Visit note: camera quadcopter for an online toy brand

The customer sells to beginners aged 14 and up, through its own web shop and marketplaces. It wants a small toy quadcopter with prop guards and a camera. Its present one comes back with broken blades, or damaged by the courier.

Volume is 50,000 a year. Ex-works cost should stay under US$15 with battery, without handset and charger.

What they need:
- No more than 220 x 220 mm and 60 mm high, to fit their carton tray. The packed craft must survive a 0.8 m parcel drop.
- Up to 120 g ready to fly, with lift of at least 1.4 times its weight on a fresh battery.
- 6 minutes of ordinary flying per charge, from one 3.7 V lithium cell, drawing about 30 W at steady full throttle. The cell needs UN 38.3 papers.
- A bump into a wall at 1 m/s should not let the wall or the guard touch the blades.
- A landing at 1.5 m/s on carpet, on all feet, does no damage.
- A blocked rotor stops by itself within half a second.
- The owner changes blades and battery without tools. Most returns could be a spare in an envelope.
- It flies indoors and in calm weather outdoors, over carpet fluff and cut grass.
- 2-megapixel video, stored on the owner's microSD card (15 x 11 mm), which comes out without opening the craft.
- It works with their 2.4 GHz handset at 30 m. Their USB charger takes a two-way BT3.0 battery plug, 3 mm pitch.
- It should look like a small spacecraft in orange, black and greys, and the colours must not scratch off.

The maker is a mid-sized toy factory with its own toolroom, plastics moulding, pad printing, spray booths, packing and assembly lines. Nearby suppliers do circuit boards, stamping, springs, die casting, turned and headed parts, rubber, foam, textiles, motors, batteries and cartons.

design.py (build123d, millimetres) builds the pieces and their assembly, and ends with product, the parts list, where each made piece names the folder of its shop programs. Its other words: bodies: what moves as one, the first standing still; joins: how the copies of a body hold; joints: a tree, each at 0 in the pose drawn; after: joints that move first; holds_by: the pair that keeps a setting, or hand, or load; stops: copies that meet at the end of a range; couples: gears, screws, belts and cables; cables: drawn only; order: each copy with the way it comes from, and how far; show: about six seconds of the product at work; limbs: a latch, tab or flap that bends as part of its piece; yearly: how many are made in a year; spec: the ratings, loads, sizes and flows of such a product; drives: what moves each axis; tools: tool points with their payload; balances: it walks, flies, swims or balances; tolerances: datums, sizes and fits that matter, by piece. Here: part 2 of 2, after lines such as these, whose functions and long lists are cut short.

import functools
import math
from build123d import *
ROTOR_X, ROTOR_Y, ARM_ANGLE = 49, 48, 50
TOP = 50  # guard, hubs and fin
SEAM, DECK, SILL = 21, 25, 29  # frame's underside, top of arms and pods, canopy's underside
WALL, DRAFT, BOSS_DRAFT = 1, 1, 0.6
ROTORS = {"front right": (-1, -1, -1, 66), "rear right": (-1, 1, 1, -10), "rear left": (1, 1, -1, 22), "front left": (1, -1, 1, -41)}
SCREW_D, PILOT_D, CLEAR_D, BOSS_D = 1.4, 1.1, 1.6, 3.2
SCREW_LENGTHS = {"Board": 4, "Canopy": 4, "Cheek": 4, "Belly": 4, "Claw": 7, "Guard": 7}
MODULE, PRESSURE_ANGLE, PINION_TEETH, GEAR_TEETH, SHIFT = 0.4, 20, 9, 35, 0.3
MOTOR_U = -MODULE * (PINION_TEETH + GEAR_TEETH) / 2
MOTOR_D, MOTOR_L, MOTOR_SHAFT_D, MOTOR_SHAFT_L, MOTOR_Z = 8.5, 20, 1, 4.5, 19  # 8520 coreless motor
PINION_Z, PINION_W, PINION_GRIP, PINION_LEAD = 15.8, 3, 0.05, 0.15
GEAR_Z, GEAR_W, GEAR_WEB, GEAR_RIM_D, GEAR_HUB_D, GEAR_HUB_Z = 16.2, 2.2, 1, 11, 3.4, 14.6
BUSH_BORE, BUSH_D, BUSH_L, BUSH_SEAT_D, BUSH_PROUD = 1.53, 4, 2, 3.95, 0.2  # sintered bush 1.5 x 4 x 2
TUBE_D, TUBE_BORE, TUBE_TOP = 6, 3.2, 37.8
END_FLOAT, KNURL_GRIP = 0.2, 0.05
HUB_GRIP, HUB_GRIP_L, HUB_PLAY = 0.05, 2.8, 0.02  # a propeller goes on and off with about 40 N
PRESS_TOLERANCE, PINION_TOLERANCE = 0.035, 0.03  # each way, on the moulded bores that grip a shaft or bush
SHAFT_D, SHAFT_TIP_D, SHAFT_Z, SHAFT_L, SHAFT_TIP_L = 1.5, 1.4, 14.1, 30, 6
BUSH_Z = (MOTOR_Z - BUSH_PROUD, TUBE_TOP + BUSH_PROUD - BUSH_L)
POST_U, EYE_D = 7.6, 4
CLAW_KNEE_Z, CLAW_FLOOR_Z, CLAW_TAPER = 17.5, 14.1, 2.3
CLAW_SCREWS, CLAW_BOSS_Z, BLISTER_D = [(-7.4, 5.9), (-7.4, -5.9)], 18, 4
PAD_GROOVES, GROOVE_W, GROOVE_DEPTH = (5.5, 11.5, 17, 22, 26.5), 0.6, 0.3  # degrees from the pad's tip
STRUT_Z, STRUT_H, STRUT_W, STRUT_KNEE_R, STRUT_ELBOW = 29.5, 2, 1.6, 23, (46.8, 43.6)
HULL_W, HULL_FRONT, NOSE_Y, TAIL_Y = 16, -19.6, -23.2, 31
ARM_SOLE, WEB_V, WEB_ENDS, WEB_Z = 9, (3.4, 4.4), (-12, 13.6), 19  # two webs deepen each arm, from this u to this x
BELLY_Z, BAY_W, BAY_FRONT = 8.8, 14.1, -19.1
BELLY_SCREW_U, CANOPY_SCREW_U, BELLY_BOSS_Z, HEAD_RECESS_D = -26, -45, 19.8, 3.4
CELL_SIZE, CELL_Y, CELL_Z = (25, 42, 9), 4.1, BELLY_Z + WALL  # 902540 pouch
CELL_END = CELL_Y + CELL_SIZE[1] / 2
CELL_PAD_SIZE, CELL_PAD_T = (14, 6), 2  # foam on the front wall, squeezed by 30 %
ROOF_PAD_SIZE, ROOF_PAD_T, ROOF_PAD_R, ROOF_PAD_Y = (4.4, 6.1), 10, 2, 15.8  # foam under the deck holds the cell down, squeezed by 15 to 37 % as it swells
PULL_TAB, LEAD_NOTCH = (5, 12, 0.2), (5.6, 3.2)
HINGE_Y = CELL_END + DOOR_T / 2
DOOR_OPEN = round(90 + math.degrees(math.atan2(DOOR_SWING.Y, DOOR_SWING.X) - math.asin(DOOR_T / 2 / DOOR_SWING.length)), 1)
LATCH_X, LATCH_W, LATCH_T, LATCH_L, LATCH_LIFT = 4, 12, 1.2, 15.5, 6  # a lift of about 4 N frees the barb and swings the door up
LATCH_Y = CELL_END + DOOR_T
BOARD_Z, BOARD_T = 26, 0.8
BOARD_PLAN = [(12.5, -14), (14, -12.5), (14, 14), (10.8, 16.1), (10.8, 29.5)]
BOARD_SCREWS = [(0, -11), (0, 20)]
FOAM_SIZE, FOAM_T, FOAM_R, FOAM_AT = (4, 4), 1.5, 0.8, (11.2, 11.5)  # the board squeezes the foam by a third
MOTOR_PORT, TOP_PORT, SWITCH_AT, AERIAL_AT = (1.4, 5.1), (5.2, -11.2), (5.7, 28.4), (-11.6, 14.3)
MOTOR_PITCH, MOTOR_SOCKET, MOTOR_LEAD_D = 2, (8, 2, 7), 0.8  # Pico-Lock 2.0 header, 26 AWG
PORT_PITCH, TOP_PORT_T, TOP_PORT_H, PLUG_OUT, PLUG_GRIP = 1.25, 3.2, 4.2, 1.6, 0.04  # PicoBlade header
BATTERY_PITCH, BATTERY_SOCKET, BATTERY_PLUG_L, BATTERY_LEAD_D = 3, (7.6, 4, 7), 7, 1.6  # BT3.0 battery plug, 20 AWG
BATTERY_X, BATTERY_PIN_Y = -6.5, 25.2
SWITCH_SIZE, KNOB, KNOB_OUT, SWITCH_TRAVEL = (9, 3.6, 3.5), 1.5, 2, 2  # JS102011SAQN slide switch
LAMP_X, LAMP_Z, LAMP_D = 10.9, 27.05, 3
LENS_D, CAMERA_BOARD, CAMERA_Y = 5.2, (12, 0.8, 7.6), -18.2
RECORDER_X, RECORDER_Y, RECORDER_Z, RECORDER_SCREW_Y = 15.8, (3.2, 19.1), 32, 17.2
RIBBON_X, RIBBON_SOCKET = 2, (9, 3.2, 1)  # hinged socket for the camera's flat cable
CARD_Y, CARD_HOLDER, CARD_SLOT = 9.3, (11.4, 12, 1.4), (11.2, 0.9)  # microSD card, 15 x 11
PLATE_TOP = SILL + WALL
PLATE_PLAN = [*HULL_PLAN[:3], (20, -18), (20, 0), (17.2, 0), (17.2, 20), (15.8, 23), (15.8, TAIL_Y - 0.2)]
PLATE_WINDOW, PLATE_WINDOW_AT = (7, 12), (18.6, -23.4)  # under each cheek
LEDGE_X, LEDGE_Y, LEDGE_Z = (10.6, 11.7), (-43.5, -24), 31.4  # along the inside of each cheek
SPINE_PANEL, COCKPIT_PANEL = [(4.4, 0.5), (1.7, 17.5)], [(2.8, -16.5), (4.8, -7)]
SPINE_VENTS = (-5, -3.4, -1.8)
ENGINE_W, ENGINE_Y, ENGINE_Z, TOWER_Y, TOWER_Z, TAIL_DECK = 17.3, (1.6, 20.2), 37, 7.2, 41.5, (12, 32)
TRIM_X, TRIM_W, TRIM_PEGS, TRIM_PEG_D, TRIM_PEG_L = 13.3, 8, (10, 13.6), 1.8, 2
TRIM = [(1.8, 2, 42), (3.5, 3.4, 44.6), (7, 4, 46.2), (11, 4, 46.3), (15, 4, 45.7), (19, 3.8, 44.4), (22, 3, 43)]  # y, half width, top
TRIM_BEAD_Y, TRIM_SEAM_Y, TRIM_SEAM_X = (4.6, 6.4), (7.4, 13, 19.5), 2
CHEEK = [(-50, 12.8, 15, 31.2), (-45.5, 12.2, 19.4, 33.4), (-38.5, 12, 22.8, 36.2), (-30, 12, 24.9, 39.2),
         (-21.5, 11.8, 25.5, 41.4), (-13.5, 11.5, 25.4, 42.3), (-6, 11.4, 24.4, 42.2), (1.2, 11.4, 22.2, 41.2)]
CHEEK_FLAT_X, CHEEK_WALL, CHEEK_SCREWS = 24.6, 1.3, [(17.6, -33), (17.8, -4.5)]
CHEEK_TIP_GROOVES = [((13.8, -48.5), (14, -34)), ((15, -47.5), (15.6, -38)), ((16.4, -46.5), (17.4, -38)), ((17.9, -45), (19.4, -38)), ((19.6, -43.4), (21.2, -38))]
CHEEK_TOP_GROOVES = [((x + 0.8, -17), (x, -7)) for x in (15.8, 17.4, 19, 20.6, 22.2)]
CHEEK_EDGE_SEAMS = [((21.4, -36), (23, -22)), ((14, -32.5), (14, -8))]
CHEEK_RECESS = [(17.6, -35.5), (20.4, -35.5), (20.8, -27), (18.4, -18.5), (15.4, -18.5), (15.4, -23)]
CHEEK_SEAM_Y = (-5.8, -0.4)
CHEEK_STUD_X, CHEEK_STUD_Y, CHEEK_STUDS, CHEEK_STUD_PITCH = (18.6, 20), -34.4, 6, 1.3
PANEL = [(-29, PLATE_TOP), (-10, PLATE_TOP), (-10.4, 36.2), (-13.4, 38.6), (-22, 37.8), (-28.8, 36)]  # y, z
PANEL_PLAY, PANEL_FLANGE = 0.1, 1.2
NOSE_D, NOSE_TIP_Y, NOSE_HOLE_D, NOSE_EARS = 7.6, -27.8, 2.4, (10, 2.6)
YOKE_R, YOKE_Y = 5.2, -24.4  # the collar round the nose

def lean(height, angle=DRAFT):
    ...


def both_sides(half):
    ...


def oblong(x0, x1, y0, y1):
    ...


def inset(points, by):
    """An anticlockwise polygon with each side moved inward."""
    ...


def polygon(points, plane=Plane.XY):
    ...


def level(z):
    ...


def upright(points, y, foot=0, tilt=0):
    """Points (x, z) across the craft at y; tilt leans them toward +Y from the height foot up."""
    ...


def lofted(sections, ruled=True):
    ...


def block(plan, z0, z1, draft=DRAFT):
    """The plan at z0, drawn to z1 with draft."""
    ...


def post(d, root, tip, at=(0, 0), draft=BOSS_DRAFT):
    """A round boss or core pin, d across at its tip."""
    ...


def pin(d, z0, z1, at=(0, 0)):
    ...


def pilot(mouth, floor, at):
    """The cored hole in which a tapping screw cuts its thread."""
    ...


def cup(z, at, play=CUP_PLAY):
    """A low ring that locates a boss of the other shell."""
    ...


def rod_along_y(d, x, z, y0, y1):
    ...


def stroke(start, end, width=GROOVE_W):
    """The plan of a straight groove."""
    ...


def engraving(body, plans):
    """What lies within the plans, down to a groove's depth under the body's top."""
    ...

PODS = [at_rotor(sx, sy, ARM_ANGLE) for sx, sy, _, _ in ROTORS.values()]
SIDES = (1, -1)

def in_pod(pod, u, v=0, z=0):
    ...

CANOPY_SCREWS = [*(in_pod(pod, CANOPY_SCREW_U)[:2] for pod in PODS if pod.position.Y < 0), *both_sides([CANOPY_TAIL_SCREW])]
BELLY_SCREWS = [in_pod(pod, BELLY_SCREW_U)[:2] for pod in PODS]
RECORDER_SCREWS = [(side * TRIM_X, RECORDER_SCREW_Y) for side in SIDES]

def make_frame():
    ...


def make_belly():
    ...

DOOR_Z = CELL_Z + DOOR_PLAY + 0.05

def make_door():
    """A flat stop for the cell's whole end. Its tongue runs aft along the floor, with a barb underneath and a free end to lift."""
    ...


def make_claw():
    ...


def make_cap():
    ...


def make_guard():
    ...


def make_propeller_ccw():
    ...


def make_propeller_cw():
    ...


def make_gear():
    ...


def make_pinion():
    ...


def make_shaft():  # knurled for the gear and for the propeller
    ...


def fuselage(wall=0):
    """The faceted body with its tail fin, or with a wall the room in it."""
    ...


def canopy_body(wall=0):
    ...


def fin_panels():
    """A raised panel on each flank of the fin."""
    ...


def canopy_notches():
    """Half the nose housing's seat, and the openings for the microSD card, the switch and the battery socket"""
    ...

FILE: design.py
@functools.cache
def make_canopy():
    sole = cheek_body().faces().sort_by(Axis.Z)[0]
    panels = [both_sides(SPINE_PANEL), both_sides(COCKPIT_PANEL), *(stroke((-4, y), (4, y)) for y in SPINE_VENTS)]
    with BuildPart() as canopy:
        extrude([polygon(both_sides(PLATE_PLAN), level(PLATE_TOP)), sole, sole.mirror(Plane.YZ)], WALL, dir=(0, 0, -1))
        add(canopy_body())
        add(fin_panels())
        revolve(polygon(oblong(0, YOKE_R, YOKE_Y, NOSE_Y + WALL), level(SILL)), Axis((0, 0, SILL), (0, -1, 0)), 180)
        for side in SIDES:
            add(block(oblong(*sorted((side * LEDGE_X[0], side * (LEDGE_X[1] + 1))), LEDGE_Y[0], HULL_FRONT + 1), SILL, PLATE_TOP, 0))
            add(block(oblong(*sorted(side * x for x in LEDGE_X), *LEDGE_Y), PLATE_TOP, LEDGE_Z))
        add(engraving(fuselage(), panels) & block(oblong(-10, 10, NOSE_Y, TAIL_Y), ENGINE_Z, TOP + 1), mode=Mode.SUBTRACT)
        add(canopy_body(WALL), mode=Mode.SUBTRACT)
        add(canopy_notches(), mode=Mode.SUBTRACT)
        with BuildSketch(level(SILL)):
            with Locations(*both_sides([PLATE_WINDOW_AT])):
                RectangleRounded(*PLATE_WINDOW, 1)
        extrude(amount=WALL, mode=Mode.SUBTRACT)
        for at in CANOPY_SCREWS:
            add(post(BOSS_D, SILL, DECK, at))
            add(pilot(DECK, SILL, at), mode=Mode.SUBTRACT)
        for side in SIDES:
            for x, y in CHEEK_SCREWS:
                add(cup(PLATE_TOP, (side * x, y)))
                add(pin(CLEAR_D, SILL, PLATE_TOP, (side * x, y)), mode=Mode.SUBTRACT)
            for y in TRIM_PEGS:
                add(pin(TRIM_PEG_D + 0.1, TOWER_Z - WALL, TOWER_Z, (side * TRIM_X, y)), mode=Mode.SUBTRACT)
    return canopy.part


def cheek_side(x):
    """The cheek's flat flank, or a plane parallel to it; its coordinates are y and z."""
    return Plane((x + lean(PLATE_TOP), 0, 0), x_dir=(0, 1, 0), z_dir=(1, 0, lean(1)))


@functools.cache
def cheek_body(wall=0):
    """The left cheek, or with a wall the room in it."""
    rows = [(*CHEEK[1][:3], CHEEK[1][3] - 0.2 * wall), *CHEEK[2:]] if wall else CHEEK
    sections = []
    for row, end in zip(rows, (1, *[0] * (len(rows) - 2), -1)):
        y, inner, outer, top = row
        edge = min(0.24 * (outer - inner), 0.4 * (top - PLATE_TOP))
        knee, draft = top - edge - 0.45 * wall, lean(top - edge - PLATE_TOP, 2)
        points = [(outer - wall, PLATE_TOP), (outer - wall - draft, knee), (outer - edge - 0.45 * wall, top - wall),
                  (inner + edge + 0.45 * wall, top - wall), (inner + wall + draft, knee), (inner + wall, PLATE_TOP)]
        sections.append(polygon(upright(points, y - wall * (end < 0), PLATE_TOP, end * 2)))
    with BuildPart() as body:
        loft(sections)
        split(bisect_by=cheek_side(CHEEK_FLAT_X - wall), keep=Keep.BOTTOM)
    return body.part


def panel_notch():
    with BuildPart() as notch:
        extrude(polygon(PANEL, cheek_side(CHEEK_FLAT_X + 1)), CHEEK_WALL + 1.5, dir=(-1, 0, 0))
    return notch.part


@functools.cache
def make_cheek_left():
    grooves = [stroke(*ends) for ends in (*CHEEK_TIP_GROOVES, *CHEEK_TOP_GROOVES, *CHEEK_EDGE_SEAMS)]
    seams = [stroke((13.4, y), (21.4, y)) for y in CHEEK_SEAM_Y]
    studs = [stroke(*((x, CHEEK_STUD_Y + n * CHEEK_STUD_PITCH) for x in CHEEK_STUD_X)) for n in range(CHEEK_STUDS)]
    with BuildPart() as cheek:
        add(cheek_body())
        add(engraving(cheek_body(), [*grooves, *seams, CHEEK_RECESS]) - [block(plan, PLATE_TOP, TOP, 0) for plan in studs], mode=Mode.SUBTRACT)
        add(cheek_body(CHEEK_WALL), mode=Mode.SUBTRACT)
        add(panel_notch(), mode=Mode.SUBTRACT)
        for at in CHEEK_SCREWS:
            add(post(BOSS_D, TOP, PLATE_TOP, at) & cheek_body(CHEEK_WALL - 0.4))
            add(pilot(PLATE_TOP, PLATE_TOP + 5, at), mode=Mode.SUBTRACT)
    return cheek.part


@functools.cache
def make_cheek_right():
    with BuildPart() as cheek:
        add(make_cheek_left())
        mirror(about=Plane.YZ, mode=Mode.REPLACE)
    return cheek.part


PANEL_PLACE = cheek_side(CHEEK_FLAT_X - CHEEK_WALL).location


@functools.cache
def make_panel_left():
    """Lies flat: the flange under z = 0 is cemented inside the cheek, the face stands in its notch."""
    (front, low), (rear, _) = PANEL[:2]
    with BuildPart() as panel:
        extrude(polygon(inset(PANEL, PANEL_PLAY)), CHEEK_WALL + 0.2, dir=(0, 0, 1))
        with GridLocations(rear - front, 0, 2, 1):
            add(block(oblong((front + rear) / 2 - 1.6, (front + rear) / 2 + 1.6, low + PANEL_PLAY, low + 4), 0, -PANEL_FLANGE, 0))
    return panel.part


@functools.cache
def make_panel_right():
    with BuildPart() as panel:
        add(make_panel_left())
        mirror(about=Plane.XY, mode=Mode.REPLACE)
    return panel.part


def arch(y, half, top, tilt=0):
    """A section of the shoulder trim."""
    rise = top - ENGINE_Z
    side = [(half, ENGINE_Z), (0.96 * half, ENGINE_Z + 0.45 * rise), (0.7 * half, ENGINE_Z + 0.87 * rise)]
    points = upright([*side, (0, top), *((-x, z) for x, z in side[::-1])], y, ENGINE_Z, tilt)
    ways = upright([(-0.03, 1), (-0.03, -1)], 0, 0, tilt)
    return Face(Wire([Edge.make_spline(points, ways), Edge.make_line(points[-1], points[0])]))


@functools.cache
def trim_body(wall=0):
    rows = TRIM[1:-1] if wall else TRIM
    ends = (1, *[0] * (len(rows) - 2), -1)
    return lofted([arch(y, half - wall, top - 1.2 * wall, 3 * end) for (y, half, top), end in zip(rows, ends)], ruled=False)


def trim_saddle():
    """Where the canopy's tower stands in the trim."""
    return block(oblong(-TRIM_W, TRIM_W, TOWER_Y - 0.2, TRIM[-1][0] + 2), ENGINE_Z, TOWER_Z)


@functools.cache
def make_trim():
    front, middle, rear = TRIM_SEAM_Y
    seams = [stroke((-TRIM_SEAM_X + GROOVE_W, middle), (TRIM_SEAM_X - GROOVE_W, middle)), *(stroke((side * TRIM_SEAM_X, front), (side * TRIM_SEAM_X, rear)) for side in SIDES)]
    with BuildPart() as trim:
        add(trim_body())
        add(engraving(trim_body(), seams) & block(oblong(-TRIM_W, TRIM_W, 0, TAIL_Y), TOWER_Z, TOP), mode=Mode.SUBTRACT)
        loft([arch(y, TRIM_W / 2 + 0.1, TRIM[2][2] + rise, tilt) for y, rise, tilt in zip(TRIM_BEAD_Y, (-0.5, 0.3), (2, -2))], ruled=True)
        add(trim_body(WALL + 0.1), mode=Mode.SUBTRACT)
        add(trim_saddle(), mode=Mode.SUBTRACT)
        for y in TRIM_PEGS:
            add(pin(TRIM_PEG_D, TOWER_Z - TRIM_PEG_L, TOP, (0, y)) & trim_body(WALL / 2))
    return trim.part


NOSE_BACK_Y = NOSE_Y + WALL + 1.4


@functools.cache
def make_nose():
    """Stands on its back: a dome with a hole for the lens, and two ears that lie behind the front wall."""
    length, radius = NOSE_BACK_Y - NOSE_TIP_Y, NOSE_D / 2
    with BuildPart() as nose:
        add(post(NOSE_D - 2 * lean(length), 0, length, draft=DRAFT))
        fillet(nose.edges().sort_by(Axis.Z)[-1], radius - 1.7)
        Box(*NOSE_EARS, WALL, align=(Align.CENTER, Align.CENTER, Align.MIN))
        with BuildPart(mode=Mode.SUBTRACT) as room:
            add(post(LENS_D + 0.05, 0, length - WALL, draft=DRAFT))
            fillet(room.edges().sort_by(Axis.Z)[-1], radius - 2.7)
        add(pin(NOSE_HOLE_D, 0, length), mode=Mode.SUBTRACT)
    return nose.part


# ---- Board and bought parts
ON_FLOOR = (Align.CENTER, Align.CENTER, Align.MIN)


@functools.cache
def make_board():
    with BuildPart() as board:
        with BuildSketch():
            add(polygon(both_sides(BOARD_PLAN)))
            with Locations(*BOARD_SCREWS):
                Circle(CLEAR_D / 2, mode=Mode.SUBTRACT)
        extrude(amount=BOARD_T)
    return board.part


@functools.cache
def make_foam():
    with BuildPart() as pad:
        with BuildSketch():
            RectangleRounded(*FOAM_SIZE, FOAM_R)
        extrude(amount=FOAM_T)
    return pad.part


@functools.cache
def make_cell_pad():
    with BuildPart() as pad:
        with BuildSketch():
            RectangleRounded(*CELL_PAD_SIZE, FOAM_R)
        extrude(amount=CELL_PAD_T)
    return pad.part


@functools.cache
def make_roof_pad():
    """Glued by its square end; the cell slides in under the round one."""
    with BuildPart() as pad:
        with BuildSketch() as profile:
            Rectangle(*ROOF_PAD_SIZE, align=(Align.CENTER, Align.MAX))
            fillet(profile.vertices().group_by(Axis.Y)[0], ROOF_PAD_R)
        extrude(amount=ROOF_PAD_T)
    return pad.part


@functools.cache
def make_bush():
    with BuildPart() as bush:
        Cylinder(BUSH_D / 2, BUSH_L, align=ON_FLOOR)
        chamfer(bush.edges().filter_by(GeomType.CIRCLE), 0.15)
        add(pin(BUSH_BORE, 0, BUSH_L), mode=Mode.SUBTRACT)
    return bush.part


@functools.cache
def make_motor():
    with BuildPart() as can:
        Cylinder(MOTOR_D / 2, MOTOR_L, align=ON_FLOOR)
        chamfer(can.edges().sort_by(Axis.Z)[0], 0.2)
        chamfer(can.edges().sort_by(Axis.Z)[-1], 0.5)
        add(pin(MOTOR_SHAFT_D + 0.04, 0, MOTOR_L - 2), mode=Mode.SUBTRACT)
    return can.part


@functools.cache
def make_motor_shaft():
    with BuildPart() as shaft:
        add(pin(MOTOR_SHAFT_D, -MOTOR_SHAFT_L, MOTOR_L - 2.1))
        chamfer(shaft.edges().sort_by(Axis.Z)[0], 0.1)
    return shaft.part


@functools.cache
def make_cell():
    with BuildPart() as cell:
        Box(*CELL_SIZE, align=ON_FLOOR)
        fillet(cell.edges().filter_by(Axis.Y), 1.5)
        with Locations((BATTERY_X, CELL_SIZE[1] / 2)):
            Box(*PULL_TAB, align=(Align.CENTER, Align.MIN, Align.MIN))
    return cell.part


@functools.cache
def make_camera():
    """Lens barrel, sensor holder and board, in the craft's coordinates."""
    back = CAMERA_Y - CAMERA_BOARD[1] / 2
    with BuildPart() as camera:
        with Locations((0, CAMERA_Y, DECK)):
            Box(*CAMERA_BOARD, align=ON_FLOOR)
        with Locations((0, (back + NOSE_BACK_Y) / 2, SILL)):
            Box(7, back - NOSE_BACK_Y, 7)
        add(rod_along_y(LENS_D, 0, SILL, NOSE_TIP_Y + 2.4, back))
        add(rod_along_y(NOSE_HOLE_D + 0.6, 0, SILL, NOSE_TIP_Y + WALL + 0.2, back))
    return camera.part


@functools.cache
def make_recorder():
    """The camera's recording board, with its processor and ribbon socket on top and its card holder underneath, in the craft's coordinates."""
    length, _, height = CARD_HOLDER
    with BuildPart() as recorder:
        with BuildSketch(level(RECORDER_Z)):
            add(polygon(oblong(-RECORDER_X, RECORDER_X, *RECORDER_Y)))
            with Locations(*RECORDER_SCREWS):
                Circle(CLEAR_D / 2, mode=Mode.SUBTRACT)
        extrude(amount=BOARD_T)
        with Locations((2, CARD_Y + 3, RECORDER_Z + BOARD_T)):
            Box(7, 7, 1, align=ON_FLOOR)
        with Locations((RIBBON_X, RECORDER_Y[0], RECORDER_Z + BOARD_T)):
            Box(*RIBBON_SOCKET, align=(Align.CENTER, Align.MIN, Align.MIN))
        with Locations((RIBBON_X, RECORDER_Y[0], RECORDER_Z + BOARD_T + RIBBON_SOCKET[2] / 2)):
            Box(RIBBON_SOCKET[0] - 2, RIBBON_SOCKET[1], 0.35, mode=Mode.SUBTRACT)
        with Locations((length / 2 - RECORDER_X, CARD_Y, RECORDER_Z - height / 2)):
            Box(*CARD_HOLDER)
        with Locations((length / 2 - RECORDER_X - 0.4, CARD_Y, RECORDER_Z - height / 2)):
            Box(length, *CARD_SLOT, mode=Mode.SUBTRACT)
    return recorder.part


@functools.cache
def make_lamp():
    with BuildPart() as lamp:
        Cylinder(LAMP_D / 2, 5.2, align=ON_FLOOR)
        fillet(lamp.edges().sort_by(Axis.Z)[-1], LAMP_D / 2 - 0.1)
        Cylinder(LAMP_D / 2 + 0.4, 1, align=ON_FLOOR)
        with GridLocations(2.5, 0, 2, 1):
            add(pin(0.5, -1.5, 0))
    return lamp.part


def socket(width, thickness, depth):
    """A shrouded header standing on z = 0, with a keyway."""
    with BuildPart() as body:
        Box(width, thickness, depth, align=ON_FLOOR)
        with Locations((0, 0, depth - 2.8)):
            Box(width - 1, thickness - 1, 2.8, align=ON_FLOOR, mode=Mode.SUBTRACT)
            Box(1, thickness / 2, 2.8, align=(Align.CENTER, Align.MIN, Align.MIN), mode=Mode.SUBTRACT)
    return body.part


def plug(width, thickness, grip):
    """The keyed plug for that header; the header's mouth is at z = 0."""
    with BuildPart() as body:
        Box(width, thickness - 0.4, grip, align=ON_FLOOR)
        with Locations((0, 0, -2.7)):
            Box(width - 1, thickness - 1 + PLUG_GRIP, 2.7, align=ON_FLOOR)
            Box(0.9, thickness / 2 - 0.2, 2.7, align=(Align.CENTER, Align.MIN, Align.MIN))
    return body.part


def port_width(ways):
    return PORT_PITCH * (ways - 1) + 3


@functools.cache
def make_switch():
    with BuildPart() as switch:
        Box(*SWITCH_SIZE, align=ON_FLOOR)
        with Locations((0, SWITCH_SIZE[1] / 2, SWITCH_SIZE[2] / 2)):
            Box(KNOB + SWITCH_TRAVEL, 3, KNOB + 0.1, mode=Mode.SUBTRACT)
    return switch.part


@functools.cache
def make_switch_knob():
    with BuildPart() as knob:
        with Locations((-SWITCH_TRAVEL / 2, SWITCH_SIZE[1] / 2 - 1.45, SWITCH_SIZE[2] / 2)):  # off
            Box(KNOB, 1.45 + KNOB_OUT, KNOB, align=(Align.CENTER, Align.MIN, Align.CENTER))
    return knob.part


@functools.cache
def make_screw(use):
    """Pan-head tapping screw with a cross recess."""
    radius, length = SCREW_D / 2, SCREW_LENGTHS[use]
    with BuildPart() as screw:
        revolve(polygon([(0, -length), (0.15, -length), (radius, 1.1 - length), (radius, 0), (1.35, 0), (1.35, 0.65), (0.95, 1.15), (0, 1.15)], Plane.XZ), Axis.Z)
        with Locations((0, 0, 1.15)):
            Box(1.4, 0.35, 1.2, mode=Mode.SUBTRACT)
            Box(0.35, 1.4, 1.2, mode=Mode.SUBTRACT)
    return screw.part


# ---- Places
BOARD_TOP = BOARD_Z + BOARD_T
UPSIDE_DOWN, FACING_FRONT = Rot(180, 0, 0), Rot(90, 0, 0)
MOTOR_PORTS = [Pos(sx * MOTOR_PORT[0], sy * MOTOR_PORT[1], BOARD_Z - MOTOR_SOCKET[1] / 2) * Rot(0, sx * 90, 0) * Rot(0, 0, -sx * 90) for sx, sy, _, _ in ROTORS.values()]
TOP_PORTS = [Pos(side * TOP_PORT[0], TOP_PORT[1], BOARD_TOP) for side in SIDES]
BATTERY_Z = BOARD_TOP + BATTERY_SOCKET[1] / 2
BATTERY_PLACE = Pos(BATTERY_X, TAIL_Y - BATTERY_SOCKET[2], BATTERY_Z) * Rot(-90, 0, 0)  # its mouth faces aft, flush with the tail
BAY_LEAN = (BAY_FRONT - HULL_FRONT) / (SEAM - CELL_Z)
CELL_PAD_PLACE = Pos(0, BAY_FRONT + WALL - BAY_LEAN * CELL_SIZE[2] / 2, CELL_Z + CELL_SIZE[2] / 2) * Rot(math.degrees(math.atan(BAY_LEAN)) - 90, 0, 0)
LAMP_Y = HULL_FRONT + WALL + 1.35
PROPELLERS = [Pos(sx * ROTOR_X, sy * ROTOR_Y) * Rot(0, 0, angle) for sx, sy, _, angle in ROTORS.values()]

UP, DOWN, AHEAD, ASTERN = (0, 0, 1), (0, 0, -1), (0, -1, 0), (0, 1, 0)


# ---- Wiring
def lead(d, colour, *stations):
    return {"d": d, "finish": f"{colour} plastic", "through": [["airframe", list(at), list(way)] for at, way in stations]}


def motor_lead(pod, rotor, side):
    """From the motor's end cap down through the slit, along the arm between its bosses and a web, to the plug. Side 1 is plus."""
    sx, sy, sense, _ = rotor
    v, top, drop = side * (MOTOR_LEAD_D / 2 + 0.02), MOTOR_Z + MOTOR_L, MOTOR_U - MOTOR_D / 2 - 0.55
    lane, run = -sx * sy * (BOSS_D / 2 + WEB_V[0]) / 2 + v, SEAM + 0.6
    route = [((MOTOR_U - 0.5, v, top + 0.2), (-1, 0, 0.3)), ((drop + 2, v, top + 0.6), (-1, 0, 0)), ((drop, v, top - 1.5), DOWN), ((drop, v, DECK - 0.6), DOWN),
             ((drop - 2.8, v, run), (-1, 0, 0)), ((BELLY_SCREW_U + 2, lane, run), (-1, 0, 0)), ((CANOPY_SCREW_U, lane, run), (-1, 0, 0))]
    stations = [(in_pod(pod, *at), tuple(Vector(way).rotate(Axis.Z, pod.orientation.Z))) for at, way in route]
    y = sy * MOTOR_PORT[1] - side * sx * MOTOR_PITCH / 2
    stations += [((sx * (HULL_W - 1), y + sy * 1.6, SEAM + 1.6), (-sx, -sy * 0.7, 0.5)),
                 ((sx * (MOTOR_PORT[0] + MOTOR_SOCKET[2] + PLUG_OUT), y, BOARD_Z - MOTOR_SOCKET[1] / 2), (-sx, 0, 0))]
    return lead(MOTOR_LEAD_D, {1: ("black", "white"), -1: ("blue", "red")}[sense][side > 0], *stations)


def battery_lead(side):
    """From the plug behind the tail, down and forward through the door's notch to the cell. Side 1 is plus."""
    x, inside, y, low = BATTERY_X + side * BATTERY_PITCH / 2, BATTERY_X + side, TAIL_Y + BATTERY_PLUG_L, CELL_Z + 1.6
    bend = 3 * BATTERY_LEAD_D + 0.2
    return lead(BATTERY_LEAD_D, "red" if side > 0 else "black", ((x, y, BATTERY_Z), ASTERN), ((x, y + bend, BATTERY_Z - bend), DOWN),
                ((inside, TAIL_Y, low), AHEAD), ((inside, CELL_END, low), AHEAD))


def recorder_lead(way):
    """From the plug to the recorder's pads."""
    x, z = -TOP_PORT[0] + way * PORT_PITCH, BOARD_TOP + TOP_PORT_H + PLUG_OUT
    return lead(0.5, ("red", "yellow", "black")[way + 1], ((x, TOP_PORT[1], z), UP), ((x + 0.6, -7, 36.5), ASTERN), ((x + 0.6, 4, 36.5), ASTERN),
                ((x + 0.6, CARD_Y - 1, RECORDER_Z + BOARD_T), DOWN))


def lamp_lead(side, leg):
    """Both anodes share the middle contact of the plug."""
    x, z = TOP_PORT[0] + (side * PORT_PITCH if leg < 0 else 0), BOARD_TOP + TOP_PORT_H + PLUG_OUT
    return lead(0.5, "red" if leg > 0 else "black", ((x, TOP_PORT[1], z), UP), ((x - 0.6, TOP_PORT[1] - 1.6, z + 1.6), (-0.3, -1, 0)),
                ((side * 6 + leg * 0.4, TOP_PORT[1] - 3.4, SILL + 1), (side * 0.6, 0, -1)), ((side * (LAMP_X + leg * 1.25 - 1.8), TOP_PORT[1] - 2.6 + leg * 0.3, LAMP_Z + 0.6), (side, 0, 0)),
                ((side * (LAMP_X + leg * 1.25), LAMP_Y + 1.5, LAMP_Z), AHEAD))


RIBBON = lead(0.3, "brown", ((0, CAMERA_Y + CAMERA_BOARD[1] / 2, SILL + 2.5), ASTERN), ((0.6, -8, 35), (0, 1, 0.4)),
              ((RIBBON_X, RECORDER_Y[0] + 1, RECORDER_Z + BOARD_T + RIBBON_SOCKET[2] / 2), ASTERN))
AERIAL = lead(0.6, "white", ((*AERIAL_AT, BOARD_TOP), UP), ((-9.2, 12.5, SILL + 0.3), (1, -0.8, 0)), ((2, 3, SILL + 0.3), (1, -0.9, 0)), ((7, -3.5, 34), (0, -0.5, 1)))


def copies(name, count):
    return [f"{name}-{n}" for n in range(1, count + 1)]


def put(names, way, travel):
    return {"put": [names] if isinstance(names, str) else names, "from": list(way), "travel": travel}


def press_bores(d, *places, tolerance=PRESS_TOLERANCE):
    return {"features": [{"at": list(at), "d": d, "size": [-tolerance, tolerance]} for at in places]}


GREY, BLACK, ORANGE, PALE = "#3c3c3e plastic", "#1b1b1d plastic", "#f08300 plastic", "#c9c9c9 plastic"
PROPELLER_COPIES = ["Clockwise propeller-1", "Anticlockwise propeller-1", "Clockwise propeller-2", "Anticlockwise propeller-2"]
MOTOR_COPIES = [("Motor-1", "Motor rotor-1"), ("Reverse motor-1", "Reverse motor rotor-1"), ("Motor-2", "Motor rotor-2"), ("Reverse motor-2", "Reverse motor rotor-2")]
DRIVES = list(enumerate(zip(ROTORS, PODS, PROPELLER_COPIES, MOTOR_COPIES), 1))


if __name__ == "__main__":
    assembly = Compound(children=[
        Location() * make_frame(),  # Frame-1
        Location() * make_belly(),  # Belly-1
        Location() * make_door(),  # Battery door-1
        Location() * make_guard(),  # Guard-1
        Location() * make_canopy(),  # Canopy-1
        Location() * make_cheek_left(),  # Left cheek-1
        Location() * make_cheek_right(),  # Right cheek-1
        PANEL_PLACE * make_panel_left(),  # Left side panel-1
        Pos(-PANEL_PLACE.position.X, 0, 0) * Rot(0, 2 * DRAFT, 0) * Rot(*PANEL_PLACE.orientation) * make_panel_right(),  # Right side panel-1
        *[Pos(side * TRIM_X, 0, 0) * make_trim() for side in SIDES],  # Shoulder trim
        Pos(0, NOSE_BACK_Y, SILL) * FACING_FRONT * make_nose(),  # Nose housing-1
        *[pod * make_claw() for pod in PODS],  # Claw
        *[pod * make_cap() for pod in PODS],  # Motor cap
        *[place * make_propeller_cw() for place in PROPELLERS[0::2]],  # Clockwise propeller
        *[place * make_propeller_ccw() for place in PROPELLERS[1::2]],  # Anticlockwise propeller
        *[pod * Pos(0, 0, SHAFT_Z) * make_shaft() for pod in PODS],  # Propeller shaft
        *[pod * make_gear() for pod in PODS],  # Main gear
        *[pod * Pos(MOTOR_U, 0, PINION_Z) * make_pinion() for pod in PODS],  # Pinion
        *[pod * Pos(0, 0, z) * make_bush() for z in BUSH_Z for pod in PODS],  # Bush
        *[pod * Pos(MOTOR_U, 0, MOTOR_Z) * make_motor() for pod in PODS[0::2]],  # Motor
        *[pod * Pos(MOTOR_U, 0, MOTOR_Z) * make_motor_shaft() for pod in PODS[0::2]],  # Motor rotor
        *[pod * Pos(MOTOR_U, 0, MOTOR_Z) * make_motor() for pod in PODS[1::2]],  # Reverse motor
        *[pod * Pos(MOTOR_U, 0, MOTOR_Z) * make_motor_shaft() for pod in PODS[1::2]],  # Reverse motor rotor
        Pos(0, 0, BOARD_Z) * make_board(),  # Flight board-1
        *[Pos(sx * FOAM_AT[0], sy * FOAM_AT[1], DECK) * make_foam() for sx in SIDES for sy in SIDES],  # Foam pad
        *[place * socket(*MOTOR_SOCKET) for place in MOTOR_PORTS],  # Motor socket
        *[place * Pos(0, 0, MOTOR_SOCKET[2]) * plug(*MOTOR_SOCKET[:2], PLUG_OUT) for place in MOTOR_PORTS],  # Motor plug
        *[place * socket(port_width(3), TOP_PORT_T, TOP_PORT_H) for place in TOP_PORTS],  # Signal socket
        *[place * Pos(0, 0, TOP_PORT_H) * plug(port_width(3), TOP_PORT_T, PLUG_OUT) for place in TOP_PORTS],  # Signal plug
        BATTERY_PLACE * socket(*BATTERY_SOCKET),  # Battery socket-1
        BATTERY_PLACE * Pos(0, 0, BATTERY_SOCKET[2]) * plug(*BATTERY_SOCKET[:2], BATTERY_PLUG_L),  # Battery plug-1
        Pos(*SWITCH_AT, BOARD_TOP) * make_switch(),  # Power switch-1
        Pos(*SWITCH_AT, BOARD_TOP) * make_switch_knob(),  # Switch knob-1
        Pos(0, CELL_Y, CELL_Z) * make_cell(),  # Cell-1
        CELL_PAD_PLACE * make_cell_pad(),  # Cell pad-1
        *[Pos(-ROOF_PAD_T / 2, end * ROOF_PAD_Y, DECK - WALL) * Rot(90, 90, 0) * make_roof_pad() for end in SIDES],  # Roof pad
        Location() * make_camera(),  # Camera-1
        Location() * make_recorder(),  # Recorder-1
        *[Pos(side * LAMP_X, LAMP_Y, LAMP_Z) * FACING_FRONT * make_lamp() for side in SIDES],  # Lamp
        *[Pos(*at, BOARD_TOP) * make_screw("Board") for at in BOARD_SCREWS],  # Board screw
        *[Pos(*at, RECORDER_Z + BOARD_T) * make_screw("Board") for at in RECORDER_SCREWS],  # Board screw
        *[Pos(*at, DECK - WALL) * UPSIDE_DOWN * make_screw("Canopy") for at in CANOPY_SCREWS],  # Canopy screw
        *[Pos(side * x, y, SILL) * UPSIDE_DOWN * make_screw("Cheek") for side in SIDES for x, y in CHEEK_SCREWS],  # Cheek screw
        *[Pos(*at, BELLY_BOSS_Z - WALL) * UPSIDE_DOWN * make_screw("Belly") for at in BELLY_SCREWS],  # Belly screw
        *[pod * Pos(*at, CLAW_FLOOR_Z) * UPSIDE_DOWN * make_screw("Claw") for pod in PODS for at in CLAW_SCREWS],  # Claw screw
        *[pod * Pos(POST_U, 0, STRUT_Z + STRUT_H + WALL) * make_screw("Guard") for pod in PODS],  # Guard screw
    ])

product = {
    "name": "Toy quadcopter with cloverleaf guard",
    "yearly": 50000,
    "pieces": {
        **{name: {"folder": name.lower().replace(" ", "_"), "material": material, "finish": finish} for name, material, finish in [
            ("Frame", "ABS", GREY), ("Belly", "ABS", GREY), ("Battery door", "ABS", GREY), ("Claw", "ABS", GREY), ("Guard", "PP", GREY),
            ("Canopy", "ABS", BLACK), ("Left cheek", "ABS", BLACK), ("Right cheek", "ABS", BLACK), ("Motor cap", "ABS", BLACK),
            ("Left side panel", "ABS", PALE), ("Right side panel", "ABS", PALE), ("Nose housing", "ABS", PALE), ("Shoulder trim", "ABS", ORANGE),
            ("Clockwise propeller", "PP", ORANGE), ("Anticlockwise propeller", "PP", ORANGE), ("Main gear", "acetal (POM)", "white plastic"),
            ("Pinion", "PA6", "white plastic"), ("Propeller shaft", "stainless steel 304", "stainless steel"),
            ("Flight board", "FR4", "green plastic"), ("Foam pad", "foam", "black foam"), ("Cell pad", "foam", "black foam"), ("Roof pad", "foam", "black foam")]},
        # Senses are seen from the shaft's end; with the pinion down and one mesh, each propeller turns in its motor's sense seen from above
        **{name + part: {"bought": f"coreless DC motor 8520 {sense}, 3.7 V 2 A, 1.3 mN m at 41000 rpm, 26 AWG leads", "material": "steel", "finish": "nickel", "grams": grams}
           for name, sense in (("Motor", "CW (red plus, blue minus)"), ("Reverse motor", "CCW (white plus, black minus)")) for part, grams in (("", 4.6), (" rotor", 0.13))},
        **{name: {"bought": "slide switch JS102011SAQN", "material": "PA6", "finish": finish, "grams": grams}
           for name, finish, grams in (("Power switch", "nickel", 0.25), ("Switch knob", BLACK, 0.02))},

        # Each bush is also shut in, between its seat's shoulder and the hub of the gear or propeller
        "Bush": {"bought": "oil-filled sintered bronze bush 1.5 x 4 x 2", "material": "sintered bronze", "finish": "bronze", "grams": 0.14},
        "Cell": {"bought": "lithium polymer cell 902540, 3.7 V 800 mAh 25C, with protection circuit, thermistor and pull tab", "finish": "aluminium", "grams": 20},
        "Camera": {"bought": "camera head 2 MP with lens and flat cable", "finish": BLACK, "grams": 0.7},
        "Recorder": {"bought": "camera recording board with push-push microSD holder and flat-cable socket, 3.7 V 0.4 W", "material": "FR4", "finish": "green plastic", "grams": 1.5},
        "Lamp": {"bought": "white 3 mm LED, 3 V 10 mA, leads cropped", "material": "acrylic", "finish": "clear", "grams": 0.1},
        **{name: {"bought": bought, "material": "PA6", "finish": "white plastic", "grams": grams} for name, bought, grams in [
            ("Motor socket", "header Molex 205338-0002, 2 ways, 6.5 A", 0.16), ("Motor plug", "plug Molex 205341-0202, 2 ways, 6.5 A", 0.09),
            ("Signal socket", "header Molex 53047-0310, 3 ways", 0.07), ("Signal plug", "plug Molex 51021-0300, 3 ways", 0.06),
            ("Battery socket", "battery header BT3.0, right angle, 15 A, 30 A peak", 0.45), ("Battery plug", "battery plug BT3.0, 15 A, 30 A peak", 0.45)]},
        **{f"{name} screw": {"bought": f"TAPPING {SCREW_D}x{length}", "finish": "blackened steel"} for name, length in SCREW_LENGTHS.items()},
    },
    "bodies": {
        "airframe": ["Frame-1"],
        **{f"{name} rotor": [propeller, f"Propeller shaft-{n}", f"Main gear-{n}"] for n, (name, _, propeller, _) in DRIVES},
        **{f"{name} armature": [armature, f"Pinion-{n}"] for n, (name, _, _, (_, armature)) in DRIVES},
        "door": ["Battery door-1"],
        "knob": ["Switch knob-1"],
    },
    "joins": [
        *[[bush, "Frame-1", "press"] for bush in copies("Bush", 8)],
        *[[*pair, "press"] for n, (_, _, propeller, (motor, armature)) in DRIVES for pair in (
            (motor, "Frame-1"), (f"Pinion-{n}", armature), (f"Main gear-{n}", f"Propeller shaft-{n}"), (propeller, f"Propeller shaft-{n}"))],
        *[[part, "Flight board-1", "solder"] for part in (*copies("Motor socket", 4), *copies("Signal socket", 2), "Battery socket-1", "Power switch-1")],
        *[[f"{kind} plug-{n}", f"{kind} socket-{n}", "press"] for kind, count in (("Motor", 4), ("Signal", 2), ("Battery", 1)) for n in range(1, count + 1)],
        # The flat pads are self-adhesive, the roof pads and lamps set in hot melt, the trims and panels solvent cemented
        *[[part, "Frame-1", "glue"] for part in (*copies("Foam pad", 4), *copies("Roof pad", 2), *copies("Lamp", 2))],
        ["Cell pad-1", "Belly-1", "glue"],
        *[[trim, "Canopy-1", "glue"] for trim in copies("Shoulder trim", 2)],
        *[[f"{side} side panel-1", f"{side} cheek-1", "glue"] for side in ("Left", "Right")],
    ],
    "joints": [
        *[{"name": f"{name} rotor", "type": "hinge", "on": "airframe", "moves": f"{name} rotor", "at": in_pod(pod, 0, 0, TUBE_TOP), "axis": UP} for _, (name, pod, _, _) in DRIVES],
        *[{"name": f"{name} motor", "type": "hinge", "on": "airframe", "moves": f"{name} armature", "at": in_pod(pod, MOTOR_U, 0, MOTOR_Z), "axis": UP} for _, (name, pod, _, _) in DRIVES],
        {"name": "battery door", "type": "hinge", "on": "airframe", "moves": "door", "at": [0, HINGE_Y, SEAM], "axis": [1, 0, 0], "range": [0, DOOR_OPEN],
         "after": {"latch": LATCH_LIFT}, "holds_by": ["Battery door-1", "Belly-1"]},
        {"name": "power", "type": "slide", "on": "airframe", "moves": "knob", "at": [*SWITCH_AT, BOARD_TOP + SWITCH_SIZE[2] / 2], "axis": [1, 0, 0], "range": [0, SWITCH_TRAVEL],
         "holds_by": ["Switch knob-1", "Power switch-1"]},
    ],
    "limbs": [{"name": "latch", "of": "Battery door-1", "at": [LATCH_X, LATCH_Y + 0.1, DOOR_Z + LATCH_T / 2], "axis": [1, 0, 0], "range": [0, LATCH_LIFT],
               "box": [[LATCH_X - LATCH_W / 2 - 0.2, LATCH_Y + 0.1, BELLY_Z], [LATCH_X + LATCH_W / 2 + 0.2, LATCH_Y + LATCH_L + 0.2, DOOR_Z + LATCH_T + 0.2]]}],
    "stops": [{"joint": "battery door", "at": 0, "between": ["Battery door-1", "Belly-1"]},
              {"joint": "battery door", "at": DOOR_OPEN, "between": ["Battery door-1", "Frame-1"]},
              *[{"joint": "power", "at": at, "between": ["Switch knob-1", "Power switch-1"]} for at in (0, SWITCH_TRAVEL)]],
    "couples": [{"follows": f"{name} motor", "drive": f"{name} rotor", "ratio": -GEAR_TEETH / PINION_TEETH, "between": [f"Pinion-{n}", f"Main gear-{n}"]} for n, (name, _, _, _) in DRIVES],
    # At the propeller: 1.3 mN m x 35 / 9 x 0.87 at 10540 rpm, and twice that while it spins up.
    # The blades take that torque on a fresh cell and give 0.41 N each, 1.6 times the weight in all; it hovers at 8300 rpm on 4 A.
    "drives": [{"joint": f"{name} rotor", "by": list(motor), "rated": 0.0044, "peak": 0.0088, "speed": 63200} for _, (name, _, _, motor) in DRIVES],
    "tools": [{"on": "Camera-1", "at": [0, NOSE_TIP_Y, SILL], "payload_kg": 0}],
    "balances": True,
    # Rails: VBAT 3.7 V, 8.2 A at full throttle and 16 A while all four spin up, from the cell by two 20 AWG leads and the battery plug to J1.
    #        VLOGIC 3.7 V, 50 mA, from VBAT through the power switch SW1.   +3V0, 50 mA, from VLOGIC through the regulator U4.
    #        VSW, as VBAT, through the 35 A MOSFET Q6, which VLOGIC turns on by Q7.
    # Motors: VSW, 2 A each and 4 A for a moment, 5 A low-side MOSFETs Q1 to Q4 with flyback diodes, 6.5 A sockets J2 to J5, two 26 AWG leads through each arm.
    # Blocked rotor (it would draw 8 A): the controller reads a shunt in each channel, R16 to R19, holds it to 4 A, and stops all four after 0.3 s at that limit.
    # Recorder: VSW, trigger and ground on J6; the camera's flat cable plugs into it.
    # Lamps: VSW and a resistor each on J7.   Aerial: 30 mm of wire on the radio U3.
    # Sensor: the six-axis U2 on the controller's I2C bus.   Stop: SW1 cuts the controller and, by Q6, the motors; the battery plug pulls out from outside.
    "cables": [*[motor_lead(pod, rotor, side) for pod, rotor in zip(PODS, ROTORS.values()) for side in SIDES], *[battery_lead(side) for side in SIDES],
               *[recorder_lead(way) for way in (-1, 0, 1)], *[lamp_lead(side, leg) for side in SIDES for leg in SIDES], RIBBON, AERIAL],
    "order": [
        {"put": ["Frame-1"]},
        put(copies("Bush", 8)[:4], DOWN, 8),
        put(copies("Bush", 8)[4:], UP, 8),
        *[step for n, motor in enumerate(MOTOR_COPIES, 1) for step in (
            {"group": f"motor {n}", "steps": [{"put": list(motor)}, put(f"Pinion-{n}", DOWN, 8)]},
            put(f"@motor {n}", UP, 30))],
        put(copies("Foam pad", 4), UP, 10),
        {"group": "board", "steps": [{"put": ["Flight board-1"]}, {"put": ["Power switch-1", "Switch knob-1"], "from": UP, "travel": 8},
                                     put([*copies("Signal socket", 2), "Battery socket-1"], UP, 8), put(copies("Motor socket", 4), DOWN, 8)]},
        put("@board", UP, 25),
        put(copies("Board screw", 2), UP, 10),
        *[{"put": [f"Motor plug-{n}"], "path": [[sx * 3, 0, 0], [0, 0, -15]]} for n, (sx, _, _, _) in enumerate(ROTORS.values(), 1)],
        {"group": "camera", "steps": [{"put": ["Camera-1"]}, put("Nose housing-1", AHEAD, 10)]},
        put("@camera", UP, 20),
        put(copies("Lamp", 2), UP, 10),
        # The recorder is fixed, and all leads are plugged in, while the frame is still open
        put("Recorder-1", UP, 12),
        put(copies("Board screw", 4)[2:], UP, 12),
        put(copies("Signal plug", 2), UP, 8),
        *[step for side, way in (("Left", -1), ("Right", 1)) for step in (
            {"group": f"{side.lower()} cheek", "steps": [{"put": [f"{side} cheek-1"]}, {"put": [f"{side} side panel-1"], "path": [[way * 2, 0, 0], [0, 0, -12]]}]},)],
        {"group": "canopy", "steps": [{"put": ["Canopy-1"]}, put("@left cheek", UP, 25), put("@right cheek", UP, 25),
                                      put(copies("Cheek screw", 4), DOWN, 10), put(copies("Shoulder trim", 2), UP, 15)]},
        put("@canopy", UP, 30),
        put(copies("Canopy screw", 4), DOWN, 10),
        put(copies("Roof pad", 2), DOWN, 12),
        # The first cell is laid in the belly; later it slides in and out through the door
        {"group": "belly", "steps": [{"put": ["Belly-1"]}, {"put": ["Cell pad-1"], "path": [[0, 4, 0], [0, 0, 15]]},
                                     {"put": ["Cell-1"], "path": [[0, 1, 0], [0, 0, 15]]}, put("Battery door-1", UP, 15)]},
        put("@belly", DOWN, 20),
        put(copies("Belly screw", 4), DOWN, 10),
        # The claws follow the shafts at once, and keep them in
        *[step for n in range(1, 5) for step in (
            {"group": f"shaft {n}", "steps": [{"put": [f"Propeller shaft-{n}"]}, put(f"Main gear-{n}", DOWN, 8)]},
            put(f"@shaft {n}", DOWN, 35))],
        put(copies("Claw", 4), DOWN, 15),
        put(copies("Claw screw", 8), DOWN, 12),
        put("Guard-1", UP, 30),
        put(copies("Motor cap", 4), UP, 30),
        put(copies("Guard screw", 4), UP, 20),
        put(PROPELLER_COPIES, UP, 15),
        put("Battery plug-1", ASTERN, 10),
    ],
    "show": [{"move": {"power": SWITCH_TRAVEL}, "seconds": 0.5}, {"light": True, "seconds": 0.3},
             *[{"move": {f"{name} rotor": rotor[2] * 360 * turn for (name, rotor), turn in zip(ROTORS.items(), turns)}, "seconds": seconds, "steady": True}
               for turns, seconds in (((1, 1, 1, 1), 1), ((4, 4, 4, 4), 1.2), ((6, 7, 7, 6), 1.1), ((9, 9, 10, 8), 1.1), ((10, 10, 11, 9), 0.8))]],
    "tolerances": {
        "Pinion": press_bores(MOTOR_SHAFT_D - PINION_GRIP, (0, 0, PINION_W / 2), tolerance=PINION_TOLERANCE),
        "Main gear": press_bores(SHAFT_D - KNURL_GRIP, (0, 0, GEAR_Z)),
        **{f"{hand} propeller": press_bores(SHAFT_TIP_D - HUB_GRIP, (0, 0, SHAFT_Z + SHAFT_L - HUB_GRIP_L / 2)) for hand in ("Clockwise", "Anticlockwise")},
        "Frame": press_bores(BUSH_SEAT_D, *(in_pod(pod, 0, 0, z + BUSH_L / 2) for pod in PODS for z in BUSH_Z)),
    },
    "spec": {"size": [200, 200, 50], "grams": 90, "volts": 3.7, "watts": 30, "run_hours": 0.1},
}
